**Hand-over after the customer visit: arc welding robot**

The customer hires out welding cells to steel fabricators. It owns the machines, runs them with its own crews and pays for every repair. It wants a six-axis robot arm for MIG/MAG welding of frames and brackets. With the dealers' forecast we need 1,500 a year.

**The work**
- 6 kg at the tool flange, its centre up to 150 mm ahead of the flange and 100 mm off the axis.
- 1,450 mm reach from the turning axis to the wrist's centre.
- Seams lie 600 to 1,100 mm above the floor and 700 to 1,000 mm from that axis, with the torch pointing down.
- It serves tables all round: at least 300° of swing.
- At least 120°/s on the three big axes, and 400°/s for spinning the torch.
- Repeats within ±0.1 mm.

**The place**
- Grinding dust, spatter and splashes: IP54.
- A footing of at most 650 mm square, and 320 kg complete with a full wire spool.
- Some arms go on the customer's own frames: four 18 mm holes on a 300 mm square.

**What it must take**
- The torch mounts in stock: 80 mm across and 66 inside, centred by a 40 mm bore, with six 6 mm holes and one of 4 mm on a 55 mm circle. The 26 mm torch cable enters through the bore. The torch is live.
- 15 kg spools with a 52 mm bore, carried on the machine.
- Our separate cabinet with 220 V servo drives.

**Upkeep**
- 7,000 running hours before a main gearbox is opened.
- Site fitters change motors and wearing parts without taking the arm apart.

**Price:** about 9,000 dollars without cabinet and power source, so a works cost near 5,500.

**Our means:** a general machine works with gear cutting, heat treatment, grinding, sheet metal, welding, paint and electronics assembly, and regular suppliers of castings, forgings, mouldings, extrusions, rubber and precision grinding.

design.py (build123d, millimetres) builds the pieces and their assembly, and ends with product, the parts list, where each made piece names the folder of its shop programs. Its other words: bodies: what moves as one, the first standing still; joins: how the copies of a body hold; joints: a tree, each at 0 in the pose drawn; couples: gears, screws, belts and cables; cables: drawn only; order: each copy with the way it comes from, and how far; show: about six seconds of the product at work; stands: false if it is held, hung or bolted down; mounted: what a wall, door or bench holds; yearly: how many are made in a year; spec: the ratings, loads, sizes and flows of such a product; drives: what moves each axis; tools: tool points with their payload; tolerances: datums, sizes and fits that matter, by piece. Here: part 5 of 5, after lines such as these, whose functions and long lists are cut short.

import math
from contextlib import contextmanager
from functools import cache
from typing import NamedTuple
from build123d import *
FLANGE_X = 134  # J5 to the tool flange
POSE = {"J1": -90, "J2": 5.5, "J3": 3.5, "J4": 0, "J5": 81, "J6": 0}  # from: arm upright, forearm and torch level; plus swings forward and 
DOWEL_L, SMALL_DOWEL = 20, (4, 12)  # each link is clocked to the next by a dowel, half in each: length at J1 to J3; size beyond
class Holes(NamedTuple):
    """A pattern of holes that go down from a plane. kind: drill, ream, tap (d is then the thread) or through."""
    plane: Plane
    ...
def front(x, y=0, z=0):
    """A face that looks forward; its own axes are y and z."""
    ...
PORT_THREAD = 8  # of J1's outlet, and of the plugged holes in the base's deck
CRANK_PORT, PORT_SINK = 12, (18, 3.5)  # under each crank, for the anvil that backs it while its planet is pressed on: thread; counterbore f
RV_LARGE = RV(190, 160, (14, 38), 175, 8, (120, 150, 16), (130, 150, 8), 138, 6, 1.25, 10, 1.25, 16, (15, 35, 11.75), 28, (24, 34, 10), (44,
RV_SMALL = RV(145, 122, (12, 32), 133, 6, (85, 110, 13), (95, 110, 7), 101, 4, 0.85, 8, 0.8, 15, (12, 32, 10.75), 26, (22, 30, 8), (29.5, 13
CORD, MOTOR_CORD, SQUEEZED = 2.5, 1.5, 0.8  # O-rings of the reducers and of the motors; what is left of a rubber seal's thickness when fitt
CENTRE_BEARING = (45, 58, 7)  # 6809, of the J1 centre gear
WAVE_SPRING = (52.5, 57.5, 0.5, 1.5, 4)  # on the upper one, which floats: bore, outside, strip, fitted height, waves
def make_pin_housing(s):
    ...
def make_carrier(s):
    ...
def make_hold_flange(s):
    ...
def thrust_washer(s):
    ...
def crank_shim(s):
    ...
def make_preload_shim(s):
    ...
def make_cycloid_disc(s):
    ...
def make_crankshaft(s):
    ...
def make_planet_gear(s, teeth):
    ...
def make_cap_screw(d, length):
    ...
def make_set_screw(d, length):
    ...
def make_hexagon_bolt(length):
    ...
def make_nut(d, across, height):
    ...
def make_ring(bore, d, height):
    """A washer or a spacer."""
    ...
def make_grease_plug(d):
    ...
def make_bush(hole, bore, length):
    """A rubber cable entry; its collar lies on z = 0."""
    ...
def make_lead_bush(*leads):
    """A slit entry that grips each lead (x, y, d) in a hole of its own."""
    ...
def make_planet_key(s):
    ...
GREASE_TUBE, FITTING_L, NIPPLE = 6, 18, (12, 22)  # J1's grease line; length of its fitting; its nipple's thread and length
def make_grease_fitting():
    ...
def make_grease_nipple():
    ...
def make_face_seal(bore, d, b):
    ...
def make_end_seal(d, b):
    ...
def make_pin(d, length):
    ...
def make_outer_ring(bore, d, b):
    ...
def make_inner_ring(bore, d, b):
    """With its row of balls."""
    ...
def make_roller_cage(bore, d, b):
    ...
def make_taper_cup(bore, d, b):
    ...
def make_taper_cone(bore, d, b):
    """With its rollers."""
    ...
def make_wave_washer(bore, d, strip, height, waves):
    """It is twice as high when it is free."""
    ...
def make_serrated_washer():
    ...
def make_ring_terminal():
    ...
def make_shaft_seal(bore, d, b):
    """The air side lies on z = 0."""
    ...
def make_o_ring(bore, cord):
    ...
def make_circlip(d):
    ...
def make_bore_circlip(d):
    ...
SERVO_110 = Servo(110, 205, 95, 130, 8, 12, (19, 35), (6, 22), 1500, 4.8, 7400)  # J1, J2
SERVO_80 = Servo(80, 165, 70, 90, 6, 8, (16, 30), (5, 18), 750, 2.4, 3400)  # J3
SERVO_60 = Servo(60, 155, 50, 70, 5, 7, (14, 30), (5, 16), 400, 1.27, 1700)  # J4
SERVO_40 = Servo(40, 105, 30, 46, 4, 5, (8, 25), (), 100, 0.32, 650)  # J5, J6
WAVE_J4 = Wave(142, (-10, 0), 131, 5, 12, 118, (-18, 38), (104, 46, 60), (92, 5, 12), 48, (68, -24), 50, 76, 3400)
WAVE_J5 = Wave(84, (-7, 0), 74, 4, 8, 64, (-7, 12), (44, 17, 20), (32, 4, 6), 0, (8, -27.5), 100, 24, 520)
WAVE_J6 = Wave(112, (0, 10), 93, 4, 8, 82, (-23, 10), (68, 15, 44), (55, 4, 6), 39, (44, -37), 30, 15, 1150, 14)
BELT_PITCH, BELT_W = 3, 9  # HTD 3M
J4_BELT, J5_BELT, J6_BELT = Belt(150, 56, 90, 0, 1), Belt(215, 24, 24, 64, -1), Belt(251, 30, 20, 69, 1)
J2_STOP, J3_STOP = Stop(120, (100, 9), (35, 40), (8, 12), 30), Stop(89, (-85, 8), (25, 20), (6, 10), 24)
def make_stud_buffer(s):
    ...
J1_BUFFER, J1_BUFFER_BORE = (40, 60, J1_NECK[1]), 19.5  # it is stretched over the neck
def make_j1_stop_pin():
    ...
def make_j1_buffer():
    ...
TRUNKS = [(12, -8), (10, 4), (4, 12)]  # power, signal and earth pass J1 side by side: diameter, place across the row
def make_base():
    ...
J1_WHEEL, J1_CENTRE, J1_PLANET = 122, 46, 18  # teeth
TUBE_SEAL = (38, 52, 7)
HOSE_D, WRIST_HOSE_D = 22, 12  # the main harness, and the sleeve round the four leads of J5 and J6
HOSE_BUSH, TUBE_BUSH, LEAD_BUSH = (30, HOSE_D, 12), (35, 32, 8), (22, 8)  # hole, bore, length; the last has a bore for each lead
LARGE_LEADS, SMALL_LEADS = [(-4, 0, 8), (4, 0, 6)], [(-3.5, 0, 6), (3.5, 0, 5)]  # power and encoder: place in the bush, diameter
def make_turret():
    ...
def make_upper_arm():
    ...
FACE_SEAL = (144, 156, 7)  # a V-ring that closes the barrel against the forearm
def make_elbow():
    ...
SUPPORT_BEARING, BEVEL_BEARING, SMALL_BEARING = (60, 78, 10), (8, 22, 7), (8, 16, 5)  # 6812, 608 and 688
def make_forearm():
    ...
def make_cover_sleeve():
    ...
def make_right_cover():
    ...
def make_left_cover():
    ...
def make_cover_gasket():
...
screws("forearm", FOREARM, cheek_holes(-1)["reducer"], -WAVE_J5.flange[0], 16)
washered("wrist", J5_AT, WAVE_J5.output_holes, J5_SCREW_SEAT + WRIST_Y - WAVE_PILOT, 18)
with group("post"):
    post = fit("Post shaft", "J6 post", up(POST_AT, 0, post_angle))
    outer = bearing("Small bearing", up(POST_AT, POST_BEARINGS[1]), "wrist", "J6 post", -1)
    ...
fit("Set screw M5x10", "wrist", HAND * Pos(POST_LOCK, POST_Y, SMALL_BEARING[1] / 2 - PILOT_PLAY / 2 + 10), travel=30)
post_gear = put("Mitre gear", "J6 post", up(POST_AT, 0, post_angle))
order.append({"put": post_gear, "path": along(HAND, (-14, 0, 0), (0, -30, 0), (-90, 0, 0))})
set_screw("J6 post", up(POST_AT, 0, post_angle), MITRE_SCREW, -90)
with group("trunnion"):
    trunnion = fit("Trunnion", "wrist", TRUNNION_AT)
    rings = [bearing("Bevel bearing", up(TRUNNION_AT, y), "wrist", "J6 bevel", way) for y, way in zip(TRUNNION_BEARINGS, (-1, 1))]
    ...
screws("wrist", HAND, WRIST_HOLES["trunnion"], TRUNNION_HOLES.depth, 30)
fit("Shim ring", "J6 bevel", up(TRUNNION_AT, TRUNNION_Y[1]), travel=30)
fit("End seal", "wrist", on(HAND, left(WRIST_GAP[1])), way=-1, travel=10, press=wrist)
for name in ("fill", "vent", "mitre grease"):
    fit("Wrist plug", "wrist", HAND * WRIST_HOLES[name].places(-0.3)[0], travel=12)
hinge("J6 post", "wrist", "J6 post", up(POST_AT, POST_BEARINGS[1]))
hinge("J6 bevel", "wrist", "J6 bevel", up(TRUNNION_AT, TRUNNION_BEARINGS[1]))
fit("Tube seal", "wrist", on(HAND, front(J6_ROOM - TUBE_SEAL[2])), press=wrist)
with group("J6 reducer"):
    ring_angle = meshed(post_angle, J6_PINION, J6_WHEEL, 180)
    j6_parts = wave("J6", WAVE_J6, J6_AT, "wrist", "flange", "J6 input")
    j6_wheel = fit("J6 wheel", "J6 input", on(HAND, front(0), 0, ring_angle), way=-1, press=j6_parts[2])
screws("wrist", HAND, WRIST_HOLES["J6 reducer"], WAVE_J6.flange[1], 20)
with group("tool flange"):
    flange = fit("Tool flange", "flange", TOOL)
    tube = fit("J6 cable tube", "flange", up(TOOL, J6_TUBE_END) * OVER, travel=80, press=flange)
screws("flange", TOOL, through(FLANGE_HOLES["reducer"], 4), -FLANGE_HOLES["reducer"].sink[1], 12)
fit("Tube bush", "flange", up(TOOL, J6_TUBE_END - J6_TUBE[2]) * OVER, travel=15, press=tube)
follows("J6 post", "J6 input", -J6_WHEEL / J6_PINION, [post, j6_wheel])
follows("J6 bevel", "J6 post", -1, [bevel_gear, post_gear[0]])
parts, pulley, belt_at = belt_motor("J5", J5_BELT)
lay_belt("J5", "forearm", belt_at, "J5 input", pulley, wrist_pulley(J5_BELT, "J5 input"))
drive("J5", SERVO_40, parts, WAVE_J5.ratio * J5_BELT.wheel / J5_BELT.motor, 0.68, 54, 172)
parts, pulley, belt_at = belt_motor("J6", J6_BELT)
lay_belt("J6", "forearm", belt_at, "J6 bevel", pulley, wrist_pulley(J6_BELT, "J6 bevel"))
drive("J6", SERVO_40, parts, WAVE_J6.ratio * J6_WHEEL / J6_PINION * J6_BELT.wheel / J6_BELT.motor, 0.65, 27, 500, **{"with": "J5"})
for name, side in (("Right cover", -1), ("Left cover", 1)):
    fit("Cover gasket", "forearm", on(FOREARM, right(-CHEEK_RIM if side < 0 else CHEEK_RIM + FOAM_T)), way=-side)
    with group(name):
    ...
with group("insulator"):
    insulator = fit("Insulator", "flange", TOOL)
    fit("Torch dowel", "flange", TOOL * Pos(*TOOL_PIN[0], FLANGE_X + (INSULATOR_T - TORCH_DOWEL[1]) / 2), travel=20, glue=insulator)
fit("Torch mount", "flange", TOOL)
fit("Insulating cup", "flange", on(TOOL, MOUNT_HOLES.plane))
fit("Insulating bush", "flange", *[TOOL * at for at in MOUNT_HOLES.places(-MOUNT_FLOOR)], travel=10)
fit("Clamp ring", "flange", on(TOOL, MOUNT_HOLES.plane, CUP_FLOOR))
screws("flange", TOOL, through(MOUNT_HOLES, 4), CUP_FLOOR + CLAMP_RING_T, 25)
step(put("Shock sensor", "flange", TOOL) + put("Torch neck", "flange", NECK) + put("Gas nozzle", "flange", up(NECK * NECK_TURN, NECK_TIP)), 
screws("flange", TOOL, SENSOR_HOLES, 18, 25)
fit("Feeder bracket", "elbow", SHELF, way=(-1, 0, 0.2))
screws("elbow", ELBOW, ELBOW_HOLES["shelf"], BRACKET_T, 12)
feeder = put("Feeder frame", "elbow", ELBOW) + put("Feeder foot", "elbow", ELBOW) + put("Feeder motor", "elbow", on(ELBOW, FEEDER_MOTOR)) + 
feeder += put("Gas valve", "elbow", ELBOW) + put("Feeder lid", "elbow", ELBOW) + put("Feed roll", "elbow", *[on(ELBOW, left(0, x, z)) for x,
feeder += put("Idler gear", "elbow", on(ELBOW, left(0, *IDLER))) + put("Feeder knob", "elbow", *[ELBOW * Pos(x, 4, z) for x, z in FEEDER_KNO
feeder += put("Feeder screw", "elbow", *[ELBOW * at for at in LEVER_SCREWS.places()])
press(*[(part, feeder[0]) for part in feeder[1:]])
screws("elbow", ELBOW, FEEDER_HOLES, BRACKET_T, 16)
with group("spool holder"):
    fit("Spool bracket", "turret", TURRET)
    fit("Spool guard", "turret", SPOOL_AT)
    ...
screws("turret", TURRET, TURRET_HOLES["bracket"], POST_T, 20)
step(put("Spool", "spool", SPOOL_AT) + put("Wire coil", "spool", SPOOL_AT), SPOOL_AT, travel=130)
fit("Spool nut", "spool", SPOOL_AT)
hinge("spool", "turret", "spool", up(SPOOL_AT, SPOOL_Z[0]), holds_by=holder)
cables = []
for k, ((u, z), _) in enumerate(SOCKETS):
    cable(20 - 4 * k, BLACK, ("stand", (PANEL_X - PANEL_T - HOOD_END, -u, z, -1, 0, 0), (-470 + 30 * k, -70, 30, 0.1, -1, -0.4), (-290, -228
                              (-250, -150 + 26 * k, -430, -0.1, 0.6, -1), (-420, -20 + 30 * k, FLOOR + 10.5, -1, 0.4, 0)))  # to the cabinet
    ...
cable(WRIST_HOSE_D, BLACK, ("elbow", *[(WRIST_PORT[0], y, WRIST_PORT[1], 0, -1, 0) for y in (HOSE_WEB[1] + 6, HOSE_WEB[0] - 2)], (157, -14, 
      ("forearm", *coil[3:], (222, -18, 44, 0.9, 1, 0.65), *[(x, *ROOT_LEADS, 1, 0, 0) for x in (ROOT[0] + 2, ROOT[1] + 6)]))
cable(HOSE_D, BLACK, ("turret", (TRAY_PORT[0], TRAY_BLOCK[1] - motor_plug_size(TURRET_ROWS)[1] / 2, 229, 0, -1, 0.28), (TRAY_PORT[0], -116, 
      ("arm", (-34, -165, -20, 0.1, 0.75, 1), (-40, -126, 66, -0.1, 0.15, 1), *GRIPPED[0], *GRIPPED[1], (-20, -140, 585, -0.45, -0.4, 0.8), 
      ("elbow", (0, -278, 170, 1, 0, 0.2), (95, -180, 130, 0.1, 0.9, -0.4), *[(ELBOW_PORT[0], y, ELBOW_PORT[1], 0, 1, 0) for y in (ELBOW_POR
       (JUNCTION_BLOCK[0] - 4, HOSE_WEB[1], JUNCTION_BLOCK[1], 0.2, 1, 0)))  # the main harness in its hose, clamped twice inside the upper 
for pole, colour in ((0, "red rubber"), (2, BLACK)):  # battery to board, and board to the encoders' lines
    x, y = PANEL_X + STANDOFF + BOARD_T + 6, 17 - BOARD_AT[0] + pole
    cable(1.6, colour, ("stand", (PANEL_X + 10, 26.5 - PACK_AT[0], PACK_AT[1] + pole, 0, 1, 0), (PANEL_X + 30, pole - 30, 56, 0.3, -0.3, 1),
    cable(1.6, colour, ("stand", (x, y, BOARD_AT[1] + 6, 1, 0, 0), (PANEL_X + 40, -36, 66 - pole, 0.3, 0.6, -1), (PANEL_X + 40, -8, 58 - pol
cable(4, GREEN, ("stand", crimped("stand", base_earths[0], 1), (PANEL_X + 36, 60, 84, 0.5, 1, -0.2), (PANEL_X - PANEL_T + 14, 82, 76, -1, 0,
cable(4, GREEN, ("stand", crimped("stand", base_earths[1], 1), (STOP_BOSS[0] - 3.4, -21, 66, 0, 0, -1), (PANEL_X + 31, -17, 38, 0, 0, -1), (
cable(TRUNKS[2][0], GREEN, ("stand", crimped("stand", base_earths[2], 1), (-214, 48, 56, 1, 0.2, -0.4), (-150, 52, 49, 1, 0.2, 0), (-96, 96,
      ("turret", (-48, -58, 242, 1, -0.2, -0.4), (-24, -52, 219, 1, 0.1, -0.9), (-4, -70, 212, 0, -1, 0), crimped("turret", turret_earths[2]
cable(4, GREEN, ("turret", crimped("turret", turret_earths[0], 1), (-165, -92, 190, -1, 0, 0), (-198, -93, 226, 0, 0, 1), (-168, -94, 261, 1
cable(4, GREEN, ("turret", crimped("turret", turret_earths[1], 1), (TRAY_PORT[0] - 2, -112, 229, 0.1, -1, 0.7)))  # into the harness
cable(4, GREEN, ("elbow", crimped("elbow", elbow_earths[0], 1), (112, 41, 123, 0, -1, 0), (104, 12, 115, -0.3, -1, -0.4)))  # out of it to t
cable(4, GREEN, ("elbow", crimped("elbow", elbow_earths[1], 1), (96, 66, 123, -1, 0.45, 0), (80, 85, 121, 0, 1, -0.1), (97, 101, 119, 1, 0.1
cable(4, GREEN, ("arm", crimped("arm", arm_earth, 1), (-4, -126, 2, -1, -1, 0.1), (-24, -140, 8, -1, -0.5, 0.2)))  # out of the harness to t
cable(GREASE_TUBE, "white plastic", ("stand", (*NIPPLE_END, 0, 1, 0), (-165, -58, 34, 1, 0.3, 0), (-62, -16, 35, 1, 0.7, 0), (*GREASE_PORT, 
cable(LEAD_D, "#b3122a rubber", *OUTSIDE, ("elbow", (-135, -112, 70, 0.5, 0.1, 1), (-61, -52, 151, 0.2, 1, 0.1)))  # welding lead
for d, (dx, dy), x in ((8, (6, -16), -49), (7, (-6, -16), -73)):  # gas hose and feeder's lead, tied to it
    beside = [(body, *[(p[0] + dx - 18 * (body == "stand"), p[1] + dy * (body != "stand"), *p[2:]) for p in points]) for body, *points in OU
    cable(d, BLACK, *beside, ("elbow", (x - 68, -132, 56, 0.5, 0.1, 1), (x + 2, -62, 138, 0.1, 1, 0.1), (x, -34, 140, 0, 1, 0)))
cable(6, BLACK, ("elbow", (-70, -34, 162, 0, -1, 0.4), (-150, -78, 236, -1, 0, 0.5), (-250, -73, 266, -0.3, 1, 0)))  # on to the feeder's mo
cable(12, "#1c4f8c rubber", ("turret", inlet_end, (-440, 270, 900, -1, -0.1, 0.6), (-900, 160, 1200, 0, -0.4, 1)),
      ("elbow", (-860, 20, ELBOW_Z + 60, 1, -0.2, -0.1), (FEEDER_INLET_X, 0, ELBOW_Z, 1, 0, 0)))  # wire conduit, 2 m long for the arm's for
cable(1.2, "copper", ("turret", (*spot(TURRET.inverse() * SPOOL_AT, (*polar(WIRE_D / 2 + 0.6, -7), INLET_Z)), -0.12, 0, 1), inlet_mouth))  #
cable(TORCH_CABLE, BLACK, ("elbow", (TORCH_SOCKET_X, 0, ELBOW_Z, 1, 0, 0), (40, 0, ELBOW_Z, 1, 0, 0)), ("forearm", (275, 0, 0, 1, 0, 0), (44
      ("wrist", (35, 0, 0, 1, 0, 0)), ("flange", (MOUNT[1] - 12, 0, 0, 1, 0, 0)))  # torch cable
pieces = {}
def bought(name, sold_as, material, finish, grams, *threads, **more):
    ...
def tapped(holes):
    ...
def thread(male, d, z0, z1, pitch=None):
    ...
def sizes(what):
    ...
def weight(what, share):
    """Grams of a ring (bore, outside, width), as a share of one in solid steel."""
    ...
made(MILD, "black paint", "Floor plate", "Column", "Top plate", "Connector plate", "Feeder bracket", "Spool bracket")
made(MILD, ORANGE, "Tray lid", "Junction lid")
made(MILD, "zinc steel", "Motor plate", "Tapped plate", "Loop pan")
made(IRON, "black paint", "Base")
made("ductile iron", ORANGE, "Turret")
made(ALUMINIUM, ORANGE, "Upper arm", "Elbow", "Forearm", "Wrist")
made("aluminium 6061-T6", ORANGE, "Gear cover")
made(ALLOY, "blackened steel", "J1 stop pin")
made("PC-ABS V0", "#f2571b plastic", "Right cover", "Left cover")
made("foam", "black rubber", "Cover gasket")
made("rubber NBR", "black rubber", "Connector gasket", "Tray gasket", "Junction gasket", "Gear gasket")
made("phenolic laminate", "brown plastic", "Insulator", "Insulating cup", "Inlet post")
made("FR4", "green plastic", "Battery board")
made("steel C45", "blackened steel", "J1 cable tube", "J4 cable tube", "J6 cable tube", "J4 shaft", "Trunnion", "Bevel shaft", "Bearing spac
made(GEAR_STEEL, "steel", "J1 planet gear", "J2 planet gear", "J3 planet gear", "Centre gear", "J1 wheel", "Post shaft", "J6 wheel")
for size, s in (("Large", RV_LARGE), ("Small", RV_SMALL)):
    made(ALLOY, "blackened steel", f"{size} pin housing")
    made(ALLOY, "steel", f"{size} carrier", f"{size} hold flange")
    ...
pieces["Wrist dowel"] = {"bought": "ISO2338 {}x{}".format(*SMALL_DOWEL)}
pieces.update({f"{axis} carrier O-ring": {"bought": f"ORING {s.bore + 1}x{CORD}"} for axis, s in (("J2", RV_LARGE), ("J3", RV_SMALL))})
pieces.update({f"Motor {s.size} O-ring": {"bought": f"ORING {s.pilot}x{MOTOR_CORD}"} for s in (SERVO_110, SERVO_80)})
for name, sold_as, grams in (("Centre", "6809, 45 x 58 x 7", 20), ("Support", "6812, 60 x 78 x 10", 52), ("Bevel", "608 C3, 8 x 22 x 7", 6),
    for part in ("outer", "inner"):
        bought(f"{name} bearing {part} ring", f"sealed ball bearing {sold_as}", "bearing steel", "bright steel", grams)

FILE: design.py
for s in (SERVO_110, SERVO_80, SERVO_60, SERVO_40):
    sold_as = f"AC servo motor, flange {s.size}, 220 V {s.watts} W, {s.torque} N m at 3000 rpm, 5000 rpm at most, with 24 V brake and 17-bit multi-turn encoder"
    end_thread = [thread(False, END_SCREW[s], s.shaft[1], s.shaft[1] - 16)] if s.key else []
    bought(f"Motor {s.size} case", sold_as, "aluminium", "black paint", round(0.22 * s.grams))
    bought(f"Motor {s.size} winding", sold_as, "copper", "copper", round(0.38 * s.grams))
    bought(f"Motor {s.size} rotor", sold_as, "steel", "bright steel", round(0.2 * s.grams), *end_thread)
    bought(f"Motor {s.size} brake", sold_as, "steel", "black paint", round(0.16 * s.grams))
    bought(f"Motor {s.size} encoder", sold_as, "aluminium", "black paint", round(0.04 * s.grams))
for axis, s in (("J4", WAVE_J4), ("J5", WAVE_J5), ("J6", WAVE_J6)):
    sold_as = f"strain wave reducer with crossed roller bearing, {s.ratio} to 1, {s.torque} N m" + (f", bore {s.bore}" if s.bore else ", input shaft 8")
    bought(f"{axis} reducer housing", sold_as, "alloy steel", "blackened steel", round(0.55 * s.grams))
    bought(f"{axis} reducer output", sold_as, "bearing steel", "bright steel", round(0.3 * s.grams), tapped(s.output_holes))
    bought(f"{axis} reducer input", sold_as, "alloy steel", "bright steel", round(0.15 * s.grams), *([tapped(J4_INPUT_HOLES)] if s is WAVE_J4 else []))
for axis, b in (("J4", J4_BELT), ("J5", J5_BELT), ("J6", J6_BELT)):
    bought(f"{axis} belt", f"timing belt round-tooth 3 mm, 9 wide, endless, {BELT_PITCH * b.teeth} long, {b.teeth} teeth", "rubber", "black rubber", round(0.06 * b.teeth), flexible=True)
for teeth in (J5_BELT.motor, J6_BELT.motor, J6_BELT.wheel):
    bought(f"Pulley {teeth}", f"timing pulley HTD 3M, {teeth} teeth, 9 mm belt, bore 8", "aluminium 6061", "aluminium", round(0.6 * teeth), tapped(Holes(front(8, 0, PULLEY_SCREW), [(0, 0)], 4, 4)))
bought(f"Pulley {J4_BELT.motor}", f"timing pulley HTD 3M, {J4_BELT.motor} teeth, 9 mm belt, bore 14 with keyway", "aluminium 6061", "aluminium", 88)
bought("J4 wheel", f"timing pulley HTD 3M, {J4_BELT.wheel} teeth, 9 mm belt, no flanges, hobbed and anodised, bored and drilled to order", "aluminium 6061", "aluminium", 110)
bought("Mitre gear", "hardened mitre gear, module 1, 20 teeth, bore 8", "steel", "blackened steel", 15, tapped(Holes(front(7, 0, MITRE_SCREW), [(0, 0)], 4, 3)))
for name, what in (("Tube seal", TUBE_SEAL), ("J4 seal", J4_SEAL)):
    bought(name, f"rotary shaft seal {sizes(what)}, NBR", "rubber", "black rubber", weight(what, 0.18))
bought("Face seal", f"V-ring axial lip seal, NBR, stretched from a bore of 130 to {sizes(FACE_SEAL)} fitted", "rubber", "black rubber", 24)
bought("End seal", f"flanged end cover seal {BEVEL_ROOM} x 4, NBR", "rubber", "black rubber", 7)
bought("Hose bush", "rubber strain relief bush for a 22 mm hose in a 30 mm hole", "rubber", "black rubber", 6)
for name, leads in (("Large", LARGE_LEADS), ("Small", SMALL_LEADS)):
    bought(f"{name} lead bush", f"slit rubber cable grommet for a 22 mm hole, {len(leads)} leads to {leads[0][2]} mm", "rubber", "black rubber", 4)
bought("Wrist lead bush", "slit rubber strain relief bush for a 12 mm cable in a 22 mm hole", "rubber", "black rubber", 4)
bought("Hose clamp", "two-part block clamp for a 22 mm hose, ribbed, with two M5 inserts", "PA6", "black plastic", 22, tapped(CLAMP_HOLES))
bought("Trunk clamp", "two-part block clamp, rubber-lined, for cables of {}, {} and {} mm".format(*[d for d, _ in TRUNKS]), "PA6-GF30", "black plastic", 16)
bought("Loop post", f"round male-female standoff M4 x {LOOP_POST[1]} with a hexagon", "steel", "zinc steel", 20, thread(True, 4, 0, -LOOP_POST_THREADS[0]), thread(False, 4, LOOP_POST[1], LOOP_POST[1] - LOOP_POST_THREADS[1]))
bought("Tube bush", "slit rubber cable bush for a 35 mm hole", "rubber", "black rubber", 3)
bought("Insulating bush", f"insulating sleeve {sizes(SLEEVE)}, glass-filled", "PA6-GF30", "black plastic", 0.2)
bought("Cover sleeve", "flanged compression limiter for M4, knurled", "brass", "black steel", 0.7)
bought("Guard spacer", f"spacer ring {sizes(GUARD_SPACER)}", "steel", "zinc steel", weight(GUARD_SPACER, 1))
bought("Shim ring", f"spacer ring {sizes(SHIM)}, chosen by thickness", "steel", "bright steel", weight(SHIM, 1))
bought("J1 buffer", f"polyurethane hollow bar 90 Shore A, {sizes(J1_BUFFER)}, bore {J1_BUFFER_BORE}", "polyurethane rubber", "black rubber", 77)
for name, s, grams in (("J2", J2_STOP, 64), ("J3", J3_STOP, 20)):
    bought(f"{name} buffer", f"polyurethane stop buffer 90 Shore A, {sizes(s.buffer)}, on a steel plate with an M{s.stud[0]} stud", "polyurethane rubber", "black rubber", grams, thread(True, s.stud[0], 0, -s.stud[1]))
bought("Wave washer", "wave spring washer for bearing 6809, 57.5 x 52.5 x 0.5, four waves, 3 high when free, 68 N", "spring steel", "black steel", 1.7, flexible=True)
bought("Serrated washer", "serrated lock washer DIN 6798 A 5.3", "spring steel", "zinc steel", 0.3)
bought("Ring terminal", "crimp ring terminal M5, 4-6 mm2", "copper", "bright steel", 1.5)
bought("Torch dowel", f"insulating dowel pin {sizes(SMALL_DOWEL)} f7, zirconia", "ceramic", "white plastic", 0.9)
bought("Wrist plug", "headless screw plug M6 x 8 with hexagon socket and sealing coat", "steel", "zinc steel", 1.2, thread(True, 6, 0, -8))
bought("Grease plug", "screw plug M10 with hexagon socket and sealing collar", "steel", "zinc steel", 7, thread(True, 10, 0, -8))
bought("Crank plug", "screw plug M12 with hexagon socket and sealing collar", "steel", "zinc steel", 10, thread(True, CRANK_PORT, 0, -8))
bought("Port plug", "headless screw plug M8 x 8 with hexagon socket and sealing coat", "steel", "zinc steel", 2.2, thread(True, PORT_THREAD, 0, -8))
bought("Eye plug", "headless screw plug M12 x 12 with hexagon socket and sealing coat", "steel", "zinc steel", 7, thread(True, 12, 0, -12))
bought("Grease fitting", "straight push-in lubrication fitting M12 for 6 mm tube, with sealing ring", "brass", "bright steel", 24, thread(True, CRANK_PORT, 0, -8))
bought("Grease nipple", "bulkhead grease nipple M12 with sealing coat and push-in end for 6 mm tube", "steel", "zinc steel", 18, thread(True, NIPPLE[0], 0, -10))
bought("Anchor", "floor anchor stud M16", "steel", "zinc steel", 98, thread(True, 16, 62, 0), hosted=True)
bought("Pulley washer", "large washer ISO 7094 M5, 5.5 x 18 x 1.6", "steel", "zinc steel", 3)
bought("Standoff", "male-female hexagon standoff M3 x 8, brass", "brass", "brass", 1.5, thread(True, 3, 0, -PANEL_T), thread(False, 3, STANDOFF, STANDOFF - 6))
bought("Lead clamp", "rubber-lined cable clamp for 16 mm, M5", "steel", "black rubber", 12)
bought("Power socket", "heavy-duty modular connector size 10B, crimp modules of 20 and 6 poles and earth, 500 V 16 A, keyed, with its gasket and hood", "aluminium", "grey paint", 210)
bought("Power hood", pieces["Power socket"]["bought"], "aluminium", "grey paint", 250)
bought("Socket", "heavy-duty signal connector size 6B, 24 poles and earth, 250 V 10 A, keyed, with its gasket and hood", "aluminium", "grey paint", 160)
bought("Hood", pieces["Socket"]["bought"], "aluminium", "grey paint", 190)
for block, motor_plug, signal_plug, rows, grams in (("Trunk plug block", "Trunk motor plug", "Trunk signal plug", TURRET_ROWS, (40, 18)), ("Plug block", "Block motor plug", "Block plug", ELBOW_ROWS, (25, 10))):
    sold_as = f"keyed plug block in a metal frame, with a latching motor plug of {POLE_COLUMNS * rows} poles at pitch {POLE_PITCH}, 600 V 15 A, a latching signal plug of 24 poles, and an earth contact that mates first"
    bought(block, sold_as, "aluminium", "aluminium", grams[0])
    bought(motor_plug, sold_as, "PBT-GF30 V0", "black plastic", grams[1])
    bought(signal_plug, sold_as, "PA6", "black plastic", 10)
bought("Battery pack", "encoder battery, 2 lithium primary cells 3.6 V 2.4 Ah in a holder with fuse and plug", "PA6", "blue plastic", 55)
FEEDER = "four-roll robot wire feeder, 24 V 80 W, with gas valve"
for name, material, finish, grams in (("Feeder frame", "aluminium", "aluminium", 2100), ("Feeder motor", "steel", "black paint", 1500), ("Torch socket", "brass", "brass", 380), ("Gas valve", "steel", "bright steel", 320),
                                      ("Feed roll", "steel", "bright steel", 110), ("Idler gear", "steel", "bright steel", 90), ("Feeder knob", "PA6", "black plastic", 30), ("Feeder lid", "PC", "clear", 42),
                                      ("Feeder screw", "steel", "black steel", 3)):
    bought(name, FEEDER, material, finish, grams)
bought("Feeder foot", FEEDER, "PA6", "black plastic", 350, tapped(FEEDER_HOLES))
HOLDER = "wire spool holder with friction brake, for spools to 20 kg"
bought("Spindle", HOLDER, "steel", "zinc steel", 750, tapped(SPINDLE_HOLES))
bought("Spool hub", HOLDER, "PA6", "black plastic", 260, thread(True, 50, SPOOL_Z[1] + 7.9, SPOOL_Z[1], 3))
bought("Spool nut", "nut of the wire spool holder", "PA6", "black plastic", 25, thread(False, 50, SPOOL_Z[1] + 10, SPOOL_Z[1], 3))
bought("Spool guard", "clear guard for a welding wire spool", "PC", "clear", 520)
bought("Spool", "spool of welding wire 1.2 mm, 15 kg", "PS", "black plastic", 700)
bought("Wire coil", pieces["Spool"]["bought"], "steel", "copper", 15000)
bought("Wire inlet", "wire inlet M12 with quick coupling for a conduit", "brass", "brass", 95, thread(True, 12, 0, INLET_ENDS[0]))
TORCH = "air-cooled MIG robot torch, 350 A, with shock sensor"
bought("Torch mount", "torch mount for a hollow wrist", "aluminium", "black paint", 330, tapped(SENSOR_HOLES))
bought("Shock sensor", TORCH, "aluminium", "aluminium", 750)
bought("Torch neck", TORCH, "stainless steel", "bright steel", 520)
bought("Gas nozzle", TORCH, "copper", "copper", 110)
for name in places:
    kind, _, size = name.rpartition(" ")
    standard = {"Screw": "ISO4762", "Set screw": "ISO4026", "Bolt": "ISO4017", "Nut": "ISO4032", "Washer": "ISO7089"}.get(kind)
    pieces.update({name: {"bought": f"{standard} {size}"}} if standard else {})

if __name__ == "__main__":
    assembly = Compound(children=[
        *[at * make_floor_plate() for at in places["Floor plate"]],  # Floor plate
        *[at * make_column() for at in places["Column"]],  # Column
        *[at * make_top_plate() for at in places["Top plate"]],  # Top plate
        *[at * make_anchor() for at in places["Anchor"]],  # Anchor
        *[at * make_ring(17, 30, 3) for at in places["Washer M16"]],  # Washer M16
        *[at * make_nut(16, 24, 14.8) for at in places["Nut M16"]],  # Nut M16
        *[at * make_pin_housing(RV_LARGE) for at in places["Large pin housing"]],  # Large pin housing
        *[at * make_outer_ring(*RV_LARGE.bearing) for at in places["Large main bearing outer ring"]],  # Large main bearing outer ring
        *[at * make_inner_ring(*RV_LARGE.bearing) for at in places["Large main bearing inner ring"]],  # Large main bearing inner ring
        *[at * make_shaft_seal(*RV_LARGE.seal) for at in places["Large output seal"]],  # Large output seal
        *[at * make_carrier(RV_LARGE) for at in places["Large carrier"]],  # Large carrier
        *[at * make_taper_cup(*RV_LARGE.journal) for at in places["Large taper bearing cup"]],  # Large taper bearing cup
        *[at * make_taper_cone(*RV_LARGE.journal) for at in places["Large taper bearing cone"]],  # Large taper bearing cone
        *[at * make_ring(*thrust_washer(RV_LARGE)) for at in places["Large thrust washer"]],  # Large thrust washer
        *[at * make_ring(*crank_shim(RV_LARGE)) for at in places["Large crank shim"]],  # Large crank shim
        *[at * make_preload_shim(RV_LARGE) for at in places["Large preload shim"]],  # Large preload shim
        *[at * make_cycloid_disc(RV_LARGE) for at in places["Large cycloid disc"]],  # Large cycloid disc
        *[at * make_roller_cage(*RV_LARGE.cage) for at in places["Large roller cage"]],  # Large roller cage
        *[at * make_crankshaft(RV_LARGE) for at in places["Large crankshaft"]],  # Large crankshaft
        *[at * make_pin(RV_LARGE.pin, 2 * RV_LARGE.disc) for at in places["Large ring pin"]],  # Large ring pin
        *[at * make_pin(RV_LARGE.dowel, DOWEL_L) for at in places["Large dowel"]],  # Large dowel
        *[at * make_hold_flange(RV_LARGE) for at in places["Large hold flange"]],  # Large hold flange
        *[at * make_cap_screw(8, 25) for at in places["Screw M8x25"]],  # Screw M8x25
        *[at * make_outer_ring(*CENTRE_BEARING) for at in places["Centre bearing outer ring"]],  # Centre bearing outer ring
        *[at * make_inner_ring(*CENTRE_BEARING) for at in places["Centre bearing inner ring"]],  # Centre bearing inner ring
        *[at * make_planet_gear(RV_LARGE, J1_PLANET) for at in places["J1 planet gear"]],  # J1 planet gear
        *[at * make_circlip(RV_LARGE.clip) for at in places["Large circlip"]],  # Large circlip
        *[at * make_bore_circlip(RV_LARGE.journal[1]) for at in places["Large cup circlip"]],  # Large cup circlip
        *[at * make_planet_key(RV_LARGE) for at in places["Large planet key"]],  # Large planet key
        *[at * make_planet_key(RV_SMALL) for at in places["Small planet key"]],  # Small planet key
        *[at * make_o_ring(RV_LARGE.pilot - 4, CORD) for at in places["Large O-ring"]],  # Large O-ring
        *[at * make_cable_tube(*J1_TUBE, J1_COLLAR) for at in places["J1 cable tube"]],  # J1 cable tube
        *[at * make_centre_gear() for at in places["Centre gear"]],  # Centre gear
        *[at * make_j1_wheel() for at in places["J1 wheel"]],  # J1 wheel
        *[at * make_wave_washer(*WAVE_SPRING) for at in places["Wave washer"]],  # Wave washer
        *[at * make_turret() for at in places["Turret"]],  # Turret
        *[at * make_cap_screw(8, 40) for at in places["Screw M8x40"]],  # Screw M8x40
        *[at * make_shaft_seal(*TUBE_SEAL) for at in places["Tube seal"]],  # Tube seal
        *[at * make_bush(*TUBE_BUSH) for at in places["Tube bush"]],  # Tube bush
        *[at * make_grease_plug(10) for at in places["Grease plug"]],  # Grease plug
        *[at * make_base() for at in places["Base"]],  # Base
        *[at * make_cap_screw(12, 45) for at in places["Screw M12x45"]],  # Screw M12x45
        *[at * make_hexagon_bolt(60) for at in places["Bolt M16x60"]],  # Bolt M16x60
        *[at * make_j1_buffer() for at in places["J1 buffer"]],  # J1 buffer
        *[at * make_j1_stop_pin() for at in places["J1 stop pin"]],  # J1 stop pin
        *[at * make_grease_plug(CRANK_PORT) for at in places["Crank plug"]],  # Crank plug
        *[at * make_set_screw(PORT_THREAD, 8) for at in places["Port plug"]],  # Port plug
        *[at * make_grease_fitting() for at in places["Grease fitting"]],  # Grease fitting
        *[at * make_grease_nipple() for at in places["Grease nipple"]],  # Grease nipple
        *[at * make_trunk_clamp() for at in places["Trunk clamp"]],  # Trunk clamp
        *[at * make_loop_post() for at in places["Loop post"]],  # Loop post
        *[at * make_loop_pan() for at in places["Loop pan"]],  # Loop pan
        *[at * make_motor_case(SERVO_110) for at in places["Motor 110 case"]],  # Motor 110 case
        *[at * make_motor_rotor(SERVO_110) for at in places["Motor 110 rotor"]],  # Motor 110 rotor
        *[at * make_motor_winding(SERVO_110) for at in places["Motor 110 winding"]],  # Motor 110 winding
        *[at * make_motor_brake(SERVO_110) for at in places["Motor 110 brake"]],  # Motor 110 brake
        *[at * make_motor_encoder(SERVO_110) for at in places["Motor 110 encoder"]],  # Motor 110 encoder
        *[at * make_o_ring(SERVO_110.pilot, MOTOR_CORD) for at in places["Motor 110 O-ring"]],  # Motor 110 O-ring
        *[at * make_input_pinion(RV_LARGE) for at in places["Large pinion"]],  # Large pinion
        *[at * make_cap_screw(6, 40) for at in places["Screw M6x40"]],  # Screw M6x40
        *[at * make_connector_gasket() for at in places["Connector gasket"]],  # Connector gasket
        *[at * make_connector_plate() for at in places["Connector plate"]],  # Connector plate
        *[at * make_socket(POWER_SOCKET) for at in places["Power socket"]],  # Power socket

        *[at * make_hood(POWER_SOCKET) for at in places["Power hood"]],  # Power hood
        *[at * make_socket(SIGNAL_SOCKET) for at in places["Socket"]],  # Socket
        *[at * make_hood(SIGNAL_SOCKET) for at in places["Hood"]],  # Hood
        *[at * make_cap_screw(4, 10) for at in places["Screw M4x10"]],  # Screw M4x10
        *[at * make_standoff() for at in places["Standoff"]],  # Standoff
        *[at * make_battery_board() for at in places["Battery board"]],  # Battery board
        *[at * make_cap_screw(3, 6) for at in places["Screw M3x6"]],  # Screw M3x6
        *[at * make_battery_pack() for at in places["Battery pack"]],  # Battery pack
        *[at * make_serrated_washer() for at in places["Serrated washer"]],  # Serrated washer
        *[at * make_ring_terminal() for at in places["Ring terminal"]],  # Ring terminal
        *[at * make_cap_screw(5, 12) for at in places["Screw M5x12"]],  # Screw M5x12
        *[at * make_planet_gear(RV_LARGE, RV_LARGE.planet) for at in places["J2 planet gear"]],  # J2 planet gear
        *[at * make_o_ring(RV_LARGE.bore + 1, CORD) for at in places["J2 carrier O-ring"]],  # J2 carrier O-ring
        *[at * make_tray_lid() for at in places["Tray lid"]],  # Tray lid
        *[at * make_plug_block(TURRET_ROWS) for at in places["Trunk plug block"]],  # Trunk plug block
        *[at * make_motor_plug(TURRET_ROWS) for at in places["Trunk motor plug"]],  # Trunk motor plug
        *[at * make_block_plug() for at in places["Trunk signal plug"]],  # Trunk signal plug
        *[at * make_plug_block(ELBOW_ROWS) for at in places["Plug block"]],  # Plug block
        *[at * make_motor_plug(ELBOW_ROWS) for at in places["Block motor plug"]],  # Block motor plug
        *[at * make_block_plug() for at in places["Block plug"]],  # Block plug
        *[at * make_nut(*NUT_M5) for at in places["Nut M5"]],  # Nut M5
        *[at * make_cap_screw(4, 12) for at in places["Screw M4x12"]],  # Screw M4x12
        *[at * make_lead_bush(*LARGE_LEADS) for at in places["Large lead bush"]],  # Large lead bush
        *[at * make_tray_gasket() for at in places["Tray gasket"]],  # Tray gasket
        *[at * make_bush(*HOSE_BUSH) for at in places["Hose bush"]],  # Hose bush
        *[at * make_upper_arm() for at in places["Upper arm"]],  # Upper arm
        *[at * make_stud_buffer(J2_STOP) for at in places["J2 buffer"]],  # J2 buffer
        *[at * make_stud_buffer(J3_STOP) for at in places["J3 buffer"]],  # J3 buffer
        *[at * make_hose_clamp() for at in places["Hose clamp"]],  # Hose clamp
        *[at * make_cap_screw(5, 30) for at in places["Screw M5x30"]],  # Screw M5x30
        *[at * make_ring(*WASHERS[12]) for at in places["Washer M12"]],  # Washer M12
        *[at * make_cap_screw(12, 35) for at in places["Screw M12x35"]],  # Screw M12x35
        *[at * make_elbow() for at in places["Elbow"]],  # Elbow
        *[at * make_set_screw(12, 12) for at in places["Eye plug"]],  # Eye plug
        *[at * make_pin_housing(RV_SMALL) for at in places["Small pin housing"]],  # Small pin housing
        *[at * make_outer_ring(*RV_SMALL.bearing) for at in places["Small main bearing outer ring"]],  # Small main bearing outer ring
        *[at * make_inner_ring(*RV_SMALL.bearing) for at in places["Small main bearing inner ring"]],  # Small main bearing inner ring
        *[at * make_shaft_seal(*RV_SMALL.seal) for at in places["Small output seal"]],  # Small output seal
        *[at * make_carrier(RV_SMALL) for at in places["Small carrier"]],  # Small carrier
        *[at * make_taper_cup(*RV_SMALL.journal) for at in places["Small taper bearing cup"]],  # Small taper bearing cup
        *[at * make_taper_cone(*RV_SMALL.journal) for at in places["Small taper bearing cone"]],  # Small taper bearing cone
        *[at * make_ring(*thrust_washer(RV_SMALL)) for at in places["Small thrust washer"]],  # Small thrust washer
        *[at * make_ring(*crank_shim(RV_SMALL)) for at in places["Small crank shim"]],  # Small crank shim
        *[at * make_preload_shim(RV_SMALL) for at in places["Small preload shim"]],  # Small preload shim
        *[at * make_cycloid_disc(RV_SMALL) for at in places["Small cycloid disc"]],  # Small cycloid disc
        *[at * make_roller_cage(*RV_SMALL.cage) for at in places["Small roller cage"]],  # Small roller cage
        *[at * make_crankshaft(RV_SMALL) for at in places["Small crankshaft"]],  # Small crankshaft
        *[at * make_pin(RV_SMALL.pin, 2 * RV_SMALL.disc) for at in places["Small ring pin"]],  # Small ring pin
        *[at * make_pin(RV_SMALL.dowel, DOWEL_L) for at in places["Small dowel"]],  # Small dowel
        *[at * make_hold_flange(RV_SMALL) for at in places["Small hold flange"]],  # Small hold flange
        *[at * make_cap_screw(6, 20) for at in places["Screw M6x20"]],  # Screw M6x20
        *[at * make_planet_gear(RV_SMALL, RV_SMALL.planet) for at in places["J3 planet gear"]],  # J3 planet gear
        *[at * make_circlip(RV_SMALL.clip) for at in places["Small circlip"]],  # Small circlip
        *[at * make_bore_circlip(RV_SMALL.journal[1]) for at in places["Small cup circlip"]],  # Small cup circlip
        *[at * make_o_ring(RV_SMALL.pilot - 4, CORD) for at in places["Small O-ring"]],  # Small O-ring
        *[at * make_o_ring(RV_SMALL.bore + 1, CORD) for at in places["J3 carrier O-ring"]],  # J3 carrier O-ring
        *[at * make_cap_screw(6, 35) for at in places["Screw M6x35"]],  # Screw M6x35
        *[at * make_motor_case(SERVO_80) for at in places["Motor 80 case"]],  # Motor 80 case
        *[at * make_motor_rotor(SERVO_80) for at in places["Motor 80 rotor"]],  # Motor 80 rotor
        *[at * make_motor_winding(SERVO_80) for at in places["Motor 80 winding"]],  # Motor 80 winding
        *[at * make_motor_brake(SERVO_80) for at in places["Motor 80 brake"]],  # Motor 80 brake
        *[at * make_motor_encoder(SERVO_80) for at in places["Motor 80 encoder"]],  # Motor 80 encoder
        *[at * make_o_ring(SERVO_80.pilot, MOTOR_CORD) for at in places["Motor 80 O-ring"]],  # Motor 80 O-ring
        *[at * make_input_pinion(RV_SMALL) for at in places["Small pinion"]],  # Small pinion
        *[at * make_cap_screw(5, 35) for at in places["Screw M5x35"]],  # Screw M5x35
        *[at * make_ring(*WASHERS[8]) for at in places["Washer M8"]],  # Washer M8
        *[at * make_cap_screw(8, 30) for at in places["Screw M8x30"]],  # Screw M8x30
        *[at * make_lead_clamp() for at in places["Lead clamp"]],  # Lead clamp
        *[at * make_cap_screw(5, 10) for at in places["Screw M5x10"]],  # Screw M5x10
        *[at * make_wave_housing(WAVE_J4) for at in places["J4 reducer housing"]],  # J4 reducer housing
        *[at * make_wave_output(WAVE_J4) for at in places["J4 reducer output"]],  # J4 reducer output
        *[at * make_wave_input(WAVE_J4) for at in places["J4 reducer input"]],  # J4 reducer input
        *[at * make_cap_screw(5, 20) for at in places["Screw M5x20"]],  # Screw M5x20
        *[at * make_pin(*SMALL_DOWEL) for at in places["Wrist dowel"]],  # Wrist dowel
        *[at * make_j4_wheel() for at in places["J4 wheel"]],  # J4 wheel
        *[at * make_ring(*WASHERS[4]) for at in places["Washer M4"]],  # Washer M4
        *[at * make_cap_screw(4, 16) for at in places["Screw M4x16"]],  # Screw M4x16
        *[at * make_motor_case(SERVO_60) for at in places["Motor 60 case"]],  # Motor 60 case
        *[at * make_motor_rotor(SERVO_60) for at in places["Motor 60 rotor"]],  # Motor 60 rotor
        *[at * make_motor_winding(SERVO_60) for at in places["Motor 60 winding"]],  # Motor 60 winding
        *[at * make_motor_brake(SERVO_60) for at in places["Motor 60 brake"]],  # Motor 60 brake
        *[at * make_motor_encoder(SERVO_60) for at in places["Motor 60 encoder"]],  # Motor 60 encoder
        *[at * make_cap_screw(5, 16) for at in places["Screw M5x16"]],  # Screw M5x16
        *[at * make_tapped_plate() for at in places["Tapped plate"]],  # Tapped plate
        *[at * make_cap_screw(5, 25) for at in places["Screw M5x25"]],  # Screw M5x25
        *[at * make_keyed_pulley(J4_BELT.motor) for at in places["Pulley 56"]],  # Pulley 56
        *[at * make_belt(J4_BELT) for at in places["J4 belt"]],  # J4 belt
        *[at * make_ring(5.5, 18, 1.6) for at in places["Pulley washer"]],  # Pulley washer
        *[at * make_j4_shaft() for at in places["J4 shaft"]],  # J4 shaft
        *[at * make_cable_tube(*J4_TUBE) for at in places["J4 cable tube"]],  # J4 cable tube
        *[at * make_gear_gasket() for at in places["Gear gasket"]],  # Gear gasket
        *[at * make_gear_cover() for at in places["Gear cover"]],  # Gear cover
        *[at * make_shaft_seal(*J4_SEAL) for at in places["J4 seal"]],  # J4 seal
        *[at * make_face_seal(*FACE_SEAL) for at in places["Face seal"]],  # Face seal
        *[at * make_lead_bush(*SMALL_LEADS) for at in places["Small lead bush"]],  # Small lead bush
        *[at * make_junction_gasket() for at in places["Junction gasket"]],  # Junction gasket
        *[at * make_junction_lid() for at in places["Junction lid"]],  # Junction lid
        *[at * make_forearm() for at in places["Forearm"]],  # Forearm
        *[at * make_bush(LEAD_BUSH[0], WRIST_HOSE_D, LEAD_BUSH[1]) for at in places["Wrist lead bush"]],  # Wrist lead bush
        *[at * make_ring(*WASHERS[6]) for at in places["Washer M6"]],  # Washer M6
        *[at * make_wrist() for at in places["Wrist"]],  # Wrist
        *[at * make_wave_housing(WAVE_J5) for at in places["J5 reducer housing"]],  # J5 reducer housing
        *[at * make_wave_output(WAVE_J5) for at in places["J5 reducer output"]],  # J5 reducer output
        *[at * make_wave_input(WAVE_J5) for at in places["J5 reducer input"]],  # J5 reducer input
        *[at * make_cap_screw(4, 18) for at in places["Screw M4x18"]],  # Screw M4x18
        *[at * make_post_shaft() for at in places["Post shaft"]],  # Post shaft
        *[at * make_outer_ring(*SMALL_BEARING) for at in places["Small bearing outer ring"]],  # Small bearing outer ring
        *[at * make_inner_ring(*SMALL_BEARING) for at in places["Small bearing inner ring"]],  # Small bearing inner ring
        *[at * make_outer_ring(*BEVEL_BEARING) for at in places["Bevel bearing outer ring"]],  # Bevel bearing outer ring
        *[at * make_inner_ring(*BEVEL_BEARING) for at in places["Bevel bearing inner ring"]],  # Bevel bearing inner ring
        *[at * make_bearing_spacer() for at in places["Bearing spacer"]],  # Bearing spacer
        *[at * make_ring(*SHIM) for at in places["Shim ring"]],  # Shim ring
        *[at * make_set_screw(5, 10) for at in places["Set screw M5x10"]],  # Set screw M5x10
        *[at * make_mitre_gear() for at in places["Mitre gear"]],  # Mitre gear
        *[at * make_set_screw(4, 4) for at in places["Set screw M4x4"]],  # Set screw M4x4
        *[at * make_trunnion() for at in places["Trunnion"]],  # Trunnion
        *[at * make_bevel_shaft() for at in places["Bevel shaft"]],  # Bevel shaft
        *[at * make_outer_ring(*SUPPORT_BEARING) for at in places["Support bearing outer ring"]],  # Support bearing outer ring
        *[at * make_inner_ring(*SUPPORT_BEARING) for at in places["Support bearing inner ring"]],  # Support bearing inner ring
        *[at * make_cap_screw(4, 30) for at in places["Screw M4x30"]],  # Screw M4x30
        *[at * make_end_seal(BEVEL_ROOM, 4) for at in places["End seal"]],  # End seal
        *[at * make_set_screw(6, 8) for at in places["Wrist plug"]],  # Wrist plug
        *[at * make_wave_housing(WAVE_J6) for at in places["J6 reducer housing"]],  # J6 reducer housing
        *[at * make_wave_output(WAVE_J6) for at in places["J6 reducer output"]],  # J6 reducer output
        *[at * make_wave_input(WAVE_J6) for at in places["J6 reducer input"]],  # J6 reducer input
        *[at * make_j6_wheel() for at in places["J6 wheel"]],  # J6 wheel
        *[at * make_cap_screw(4, 20) for at in places["Screw M4x20"]],  # Screw M4x20
        *[at * make_tool_flange() for at in places["Tool flange"]],  # Tool flange
        *[at * make_cable_tube(*J6_TUBE) for at in places["J6 cable tube"]],  # J6 cable tube
        *[at * make_motor_plate() for at in places["Motor plate"]],  # Motor plate
        *[at * make_motor_case(SERVO_40) for at in places["Motor 40 case"]],  # Motor 40 case
        *[at * make_motor_rotor(SERVO_40) for at in places["Motor 40 rotor"]],  # Motor 40 rotor
        *[at * make_motor_winding(SERVO_40) for at in places["Motor 40 winding"]],  # Motor 40 winding
        *[at * make_motor_brake(SERVO_40) for at in places["Motor 40 brake"]],  # Motor 40 brake
        *[at * make_motor_encoder(SERVO_40) for at in places["Motor 40 encoder"]],  # Motor 40 encoder
        *[at * make_pulley(24) for at in places["Pulley 24"]],  # Pulley 24
        *[at * make_belt(J5_BELT) for at in places["J5 belt"]],  # J5 belt
        *[at * make_pulley(30) for at in places["Pulley 30"]],  # Pulley 30
        *[at * make_pulley(20) for at in places["Pulley 20"]],  # Pulley 20
        *[at * make_belt(J6_BELT) for at in places["J6 belt"]],  # J6 belt
        *[at * make_cover_gasket() for at in places["Cover gasket"]],  # Cover gasket
        *[at * make_right_cover() for at in places["Right cover"]],  # Right cover
        *[at * make_left_cover() for at in places["Left cover"]],  # Left cover
        *[at * make_cover_sleeve() for at in places["Cover sleeve"]],  # Cover sleeve
        *[at * make_pin(*TORCH_DOWEL) for at in places["Torch dowel"]],  # Torch dowel
        *[at * make_insulator() for at in places["Insulator"]],  # Insulator
        *[at * make_torch_mount() for at in places["Torch mount"]],  # Torch mount
        *[at * make_insulating_cup() for at in places["Insulating cup"]],  # Insulating cup
        *[at * make_ring(*SLEEVE) for at in places["Insulating bush"]],  # Insulating bush
        *[at * make_clamp_ring() for at in places["Clamp ring"]],  # Clamp ring
        *[at * make_shock_sensor() for at in places["Shock sensor"]],  # Shock sensor
        *[at * make_torch_neck() for at in places["Torch neck"]],  # Torch neck
        *[at * make_gas_nozzle() for at in places["Gas nozzle"]],  # Gas nozzle
        *[at * make_cap_screw(4, 25) for at in places["Screw M4x25"]],  # Screw M4x25
        *[at * make_feeder_bracket() for at in places["Feeder bracket"]],  # Feeder bracket
        *[at * make_cap_screw(6, 12) for at in places["Screw M6x12"]],  # Screw M6x12
        *[at * make_feeder_frame() for at in places["Feeder frame"]],  # Feeder frame
        *[at * make_feeder_foot() for at in places["Feeder foot"]],  # Feeder foot
        *[at * make_feeder_motor() for at in places["Feeder motor"]],  # Feeder motor
        *[at * make_torch_socket() for at in places["Torch socket"]],  # Torch socket
        *[at * make_gas_valve() for at in places["Gas valve"]],  # Gas valve
        *[at * make_feeder_lid() for at in places["Feeder lid"]],  # Feeder lid
        *[at * make_feed_roll(40) for at in places["Feed roll"]],  # Feed roll
        *[at * make_feed_roll(36) for at in places["Idler gear"]],  # Idler gear
        *[at * make_feeder_knob() for at in places["Feeder knob"]],  # Feeder knob
        *[at * make_cap_screw(5, 10) for at in places["Feeder screw"]],  # Feeder screw
        *[at * make_cap_screw(6, 16) for at in places["Screw M6x16"]],  # Screw M6x16
        *[at * make_spool_bracket() for at in places["Spool bracket"]],  # Spool bracket
        *[at * make_spool_guard() for at in places["Spool guard"]],  # Spool guard
        *[at * make_ring(*GUARD_SPACER) for at in places["Guard spacer"]],  # Guard spacer
        *[at * make_spindle() for at in places["Spindle"]],  # Spindle
        *[at * make_spool_hub() for at in places["Spool hub"]],  # Spool hub
        *[at * make_inlet_post() for at in places["Inlet post"]],  # Inlet post
        *[at * make_wire_inlet() for at in places["Wire inlet"]],  # Wire inlet
        *[at * make_cap_screw(8, 20) for at in places["Screw M8x20"]],  # Screw M8x20
        *[at * make_spool() for at in places["Spool"]],  # Spool
        *[at * make_wire_coil() for at in places["Wire coil"]],  # Wire coil
        *[at * make_spool_nut() for at in places["Spool nut"]],  # Spool nut
    ])

product = {
    "name": "Six-axis arc welding robot, 6 kg, 1450 mm",
    "yearly": 1500,
    "pieces": pieces, "bodies": bodies, "joins": joins, "joints": joints, "couples": couples, "drives": drives,
    "cables": cables,
    "order": order,
    "tolerances": {"together": [[f"{size} carrier", f"{size} hold flange"] for size in ("Large", "Small")]},  # their dowels' holes are reamed through both, and they stay a pair
    "tools": [{"on": flange, "at": spot(TOOL, (0, 0, FLANGE_X)), "payload_kg": 6}],
    "stands": False, "mounted": [floor_plate, *anchors],  # it works inside a fenced cell, whose gate is in the cabinet's stop circuit
    "spec": {"grams": 282000},
    "show": [{"move": dict(zip(POSE, angles)), "seconds": seconds, "steady": welding} for angles, seconds, welding in (
        ((0, -14, 4, 0, -10, 0), 1, False),
        ((25, 10, -8, 35, -25, -120), 1.5, False),
        ((-25, 16, -14, -35, -25, 120), 2.5, True),
        ((0, 0, 0, 0, 0, 0), 1, False))],
}
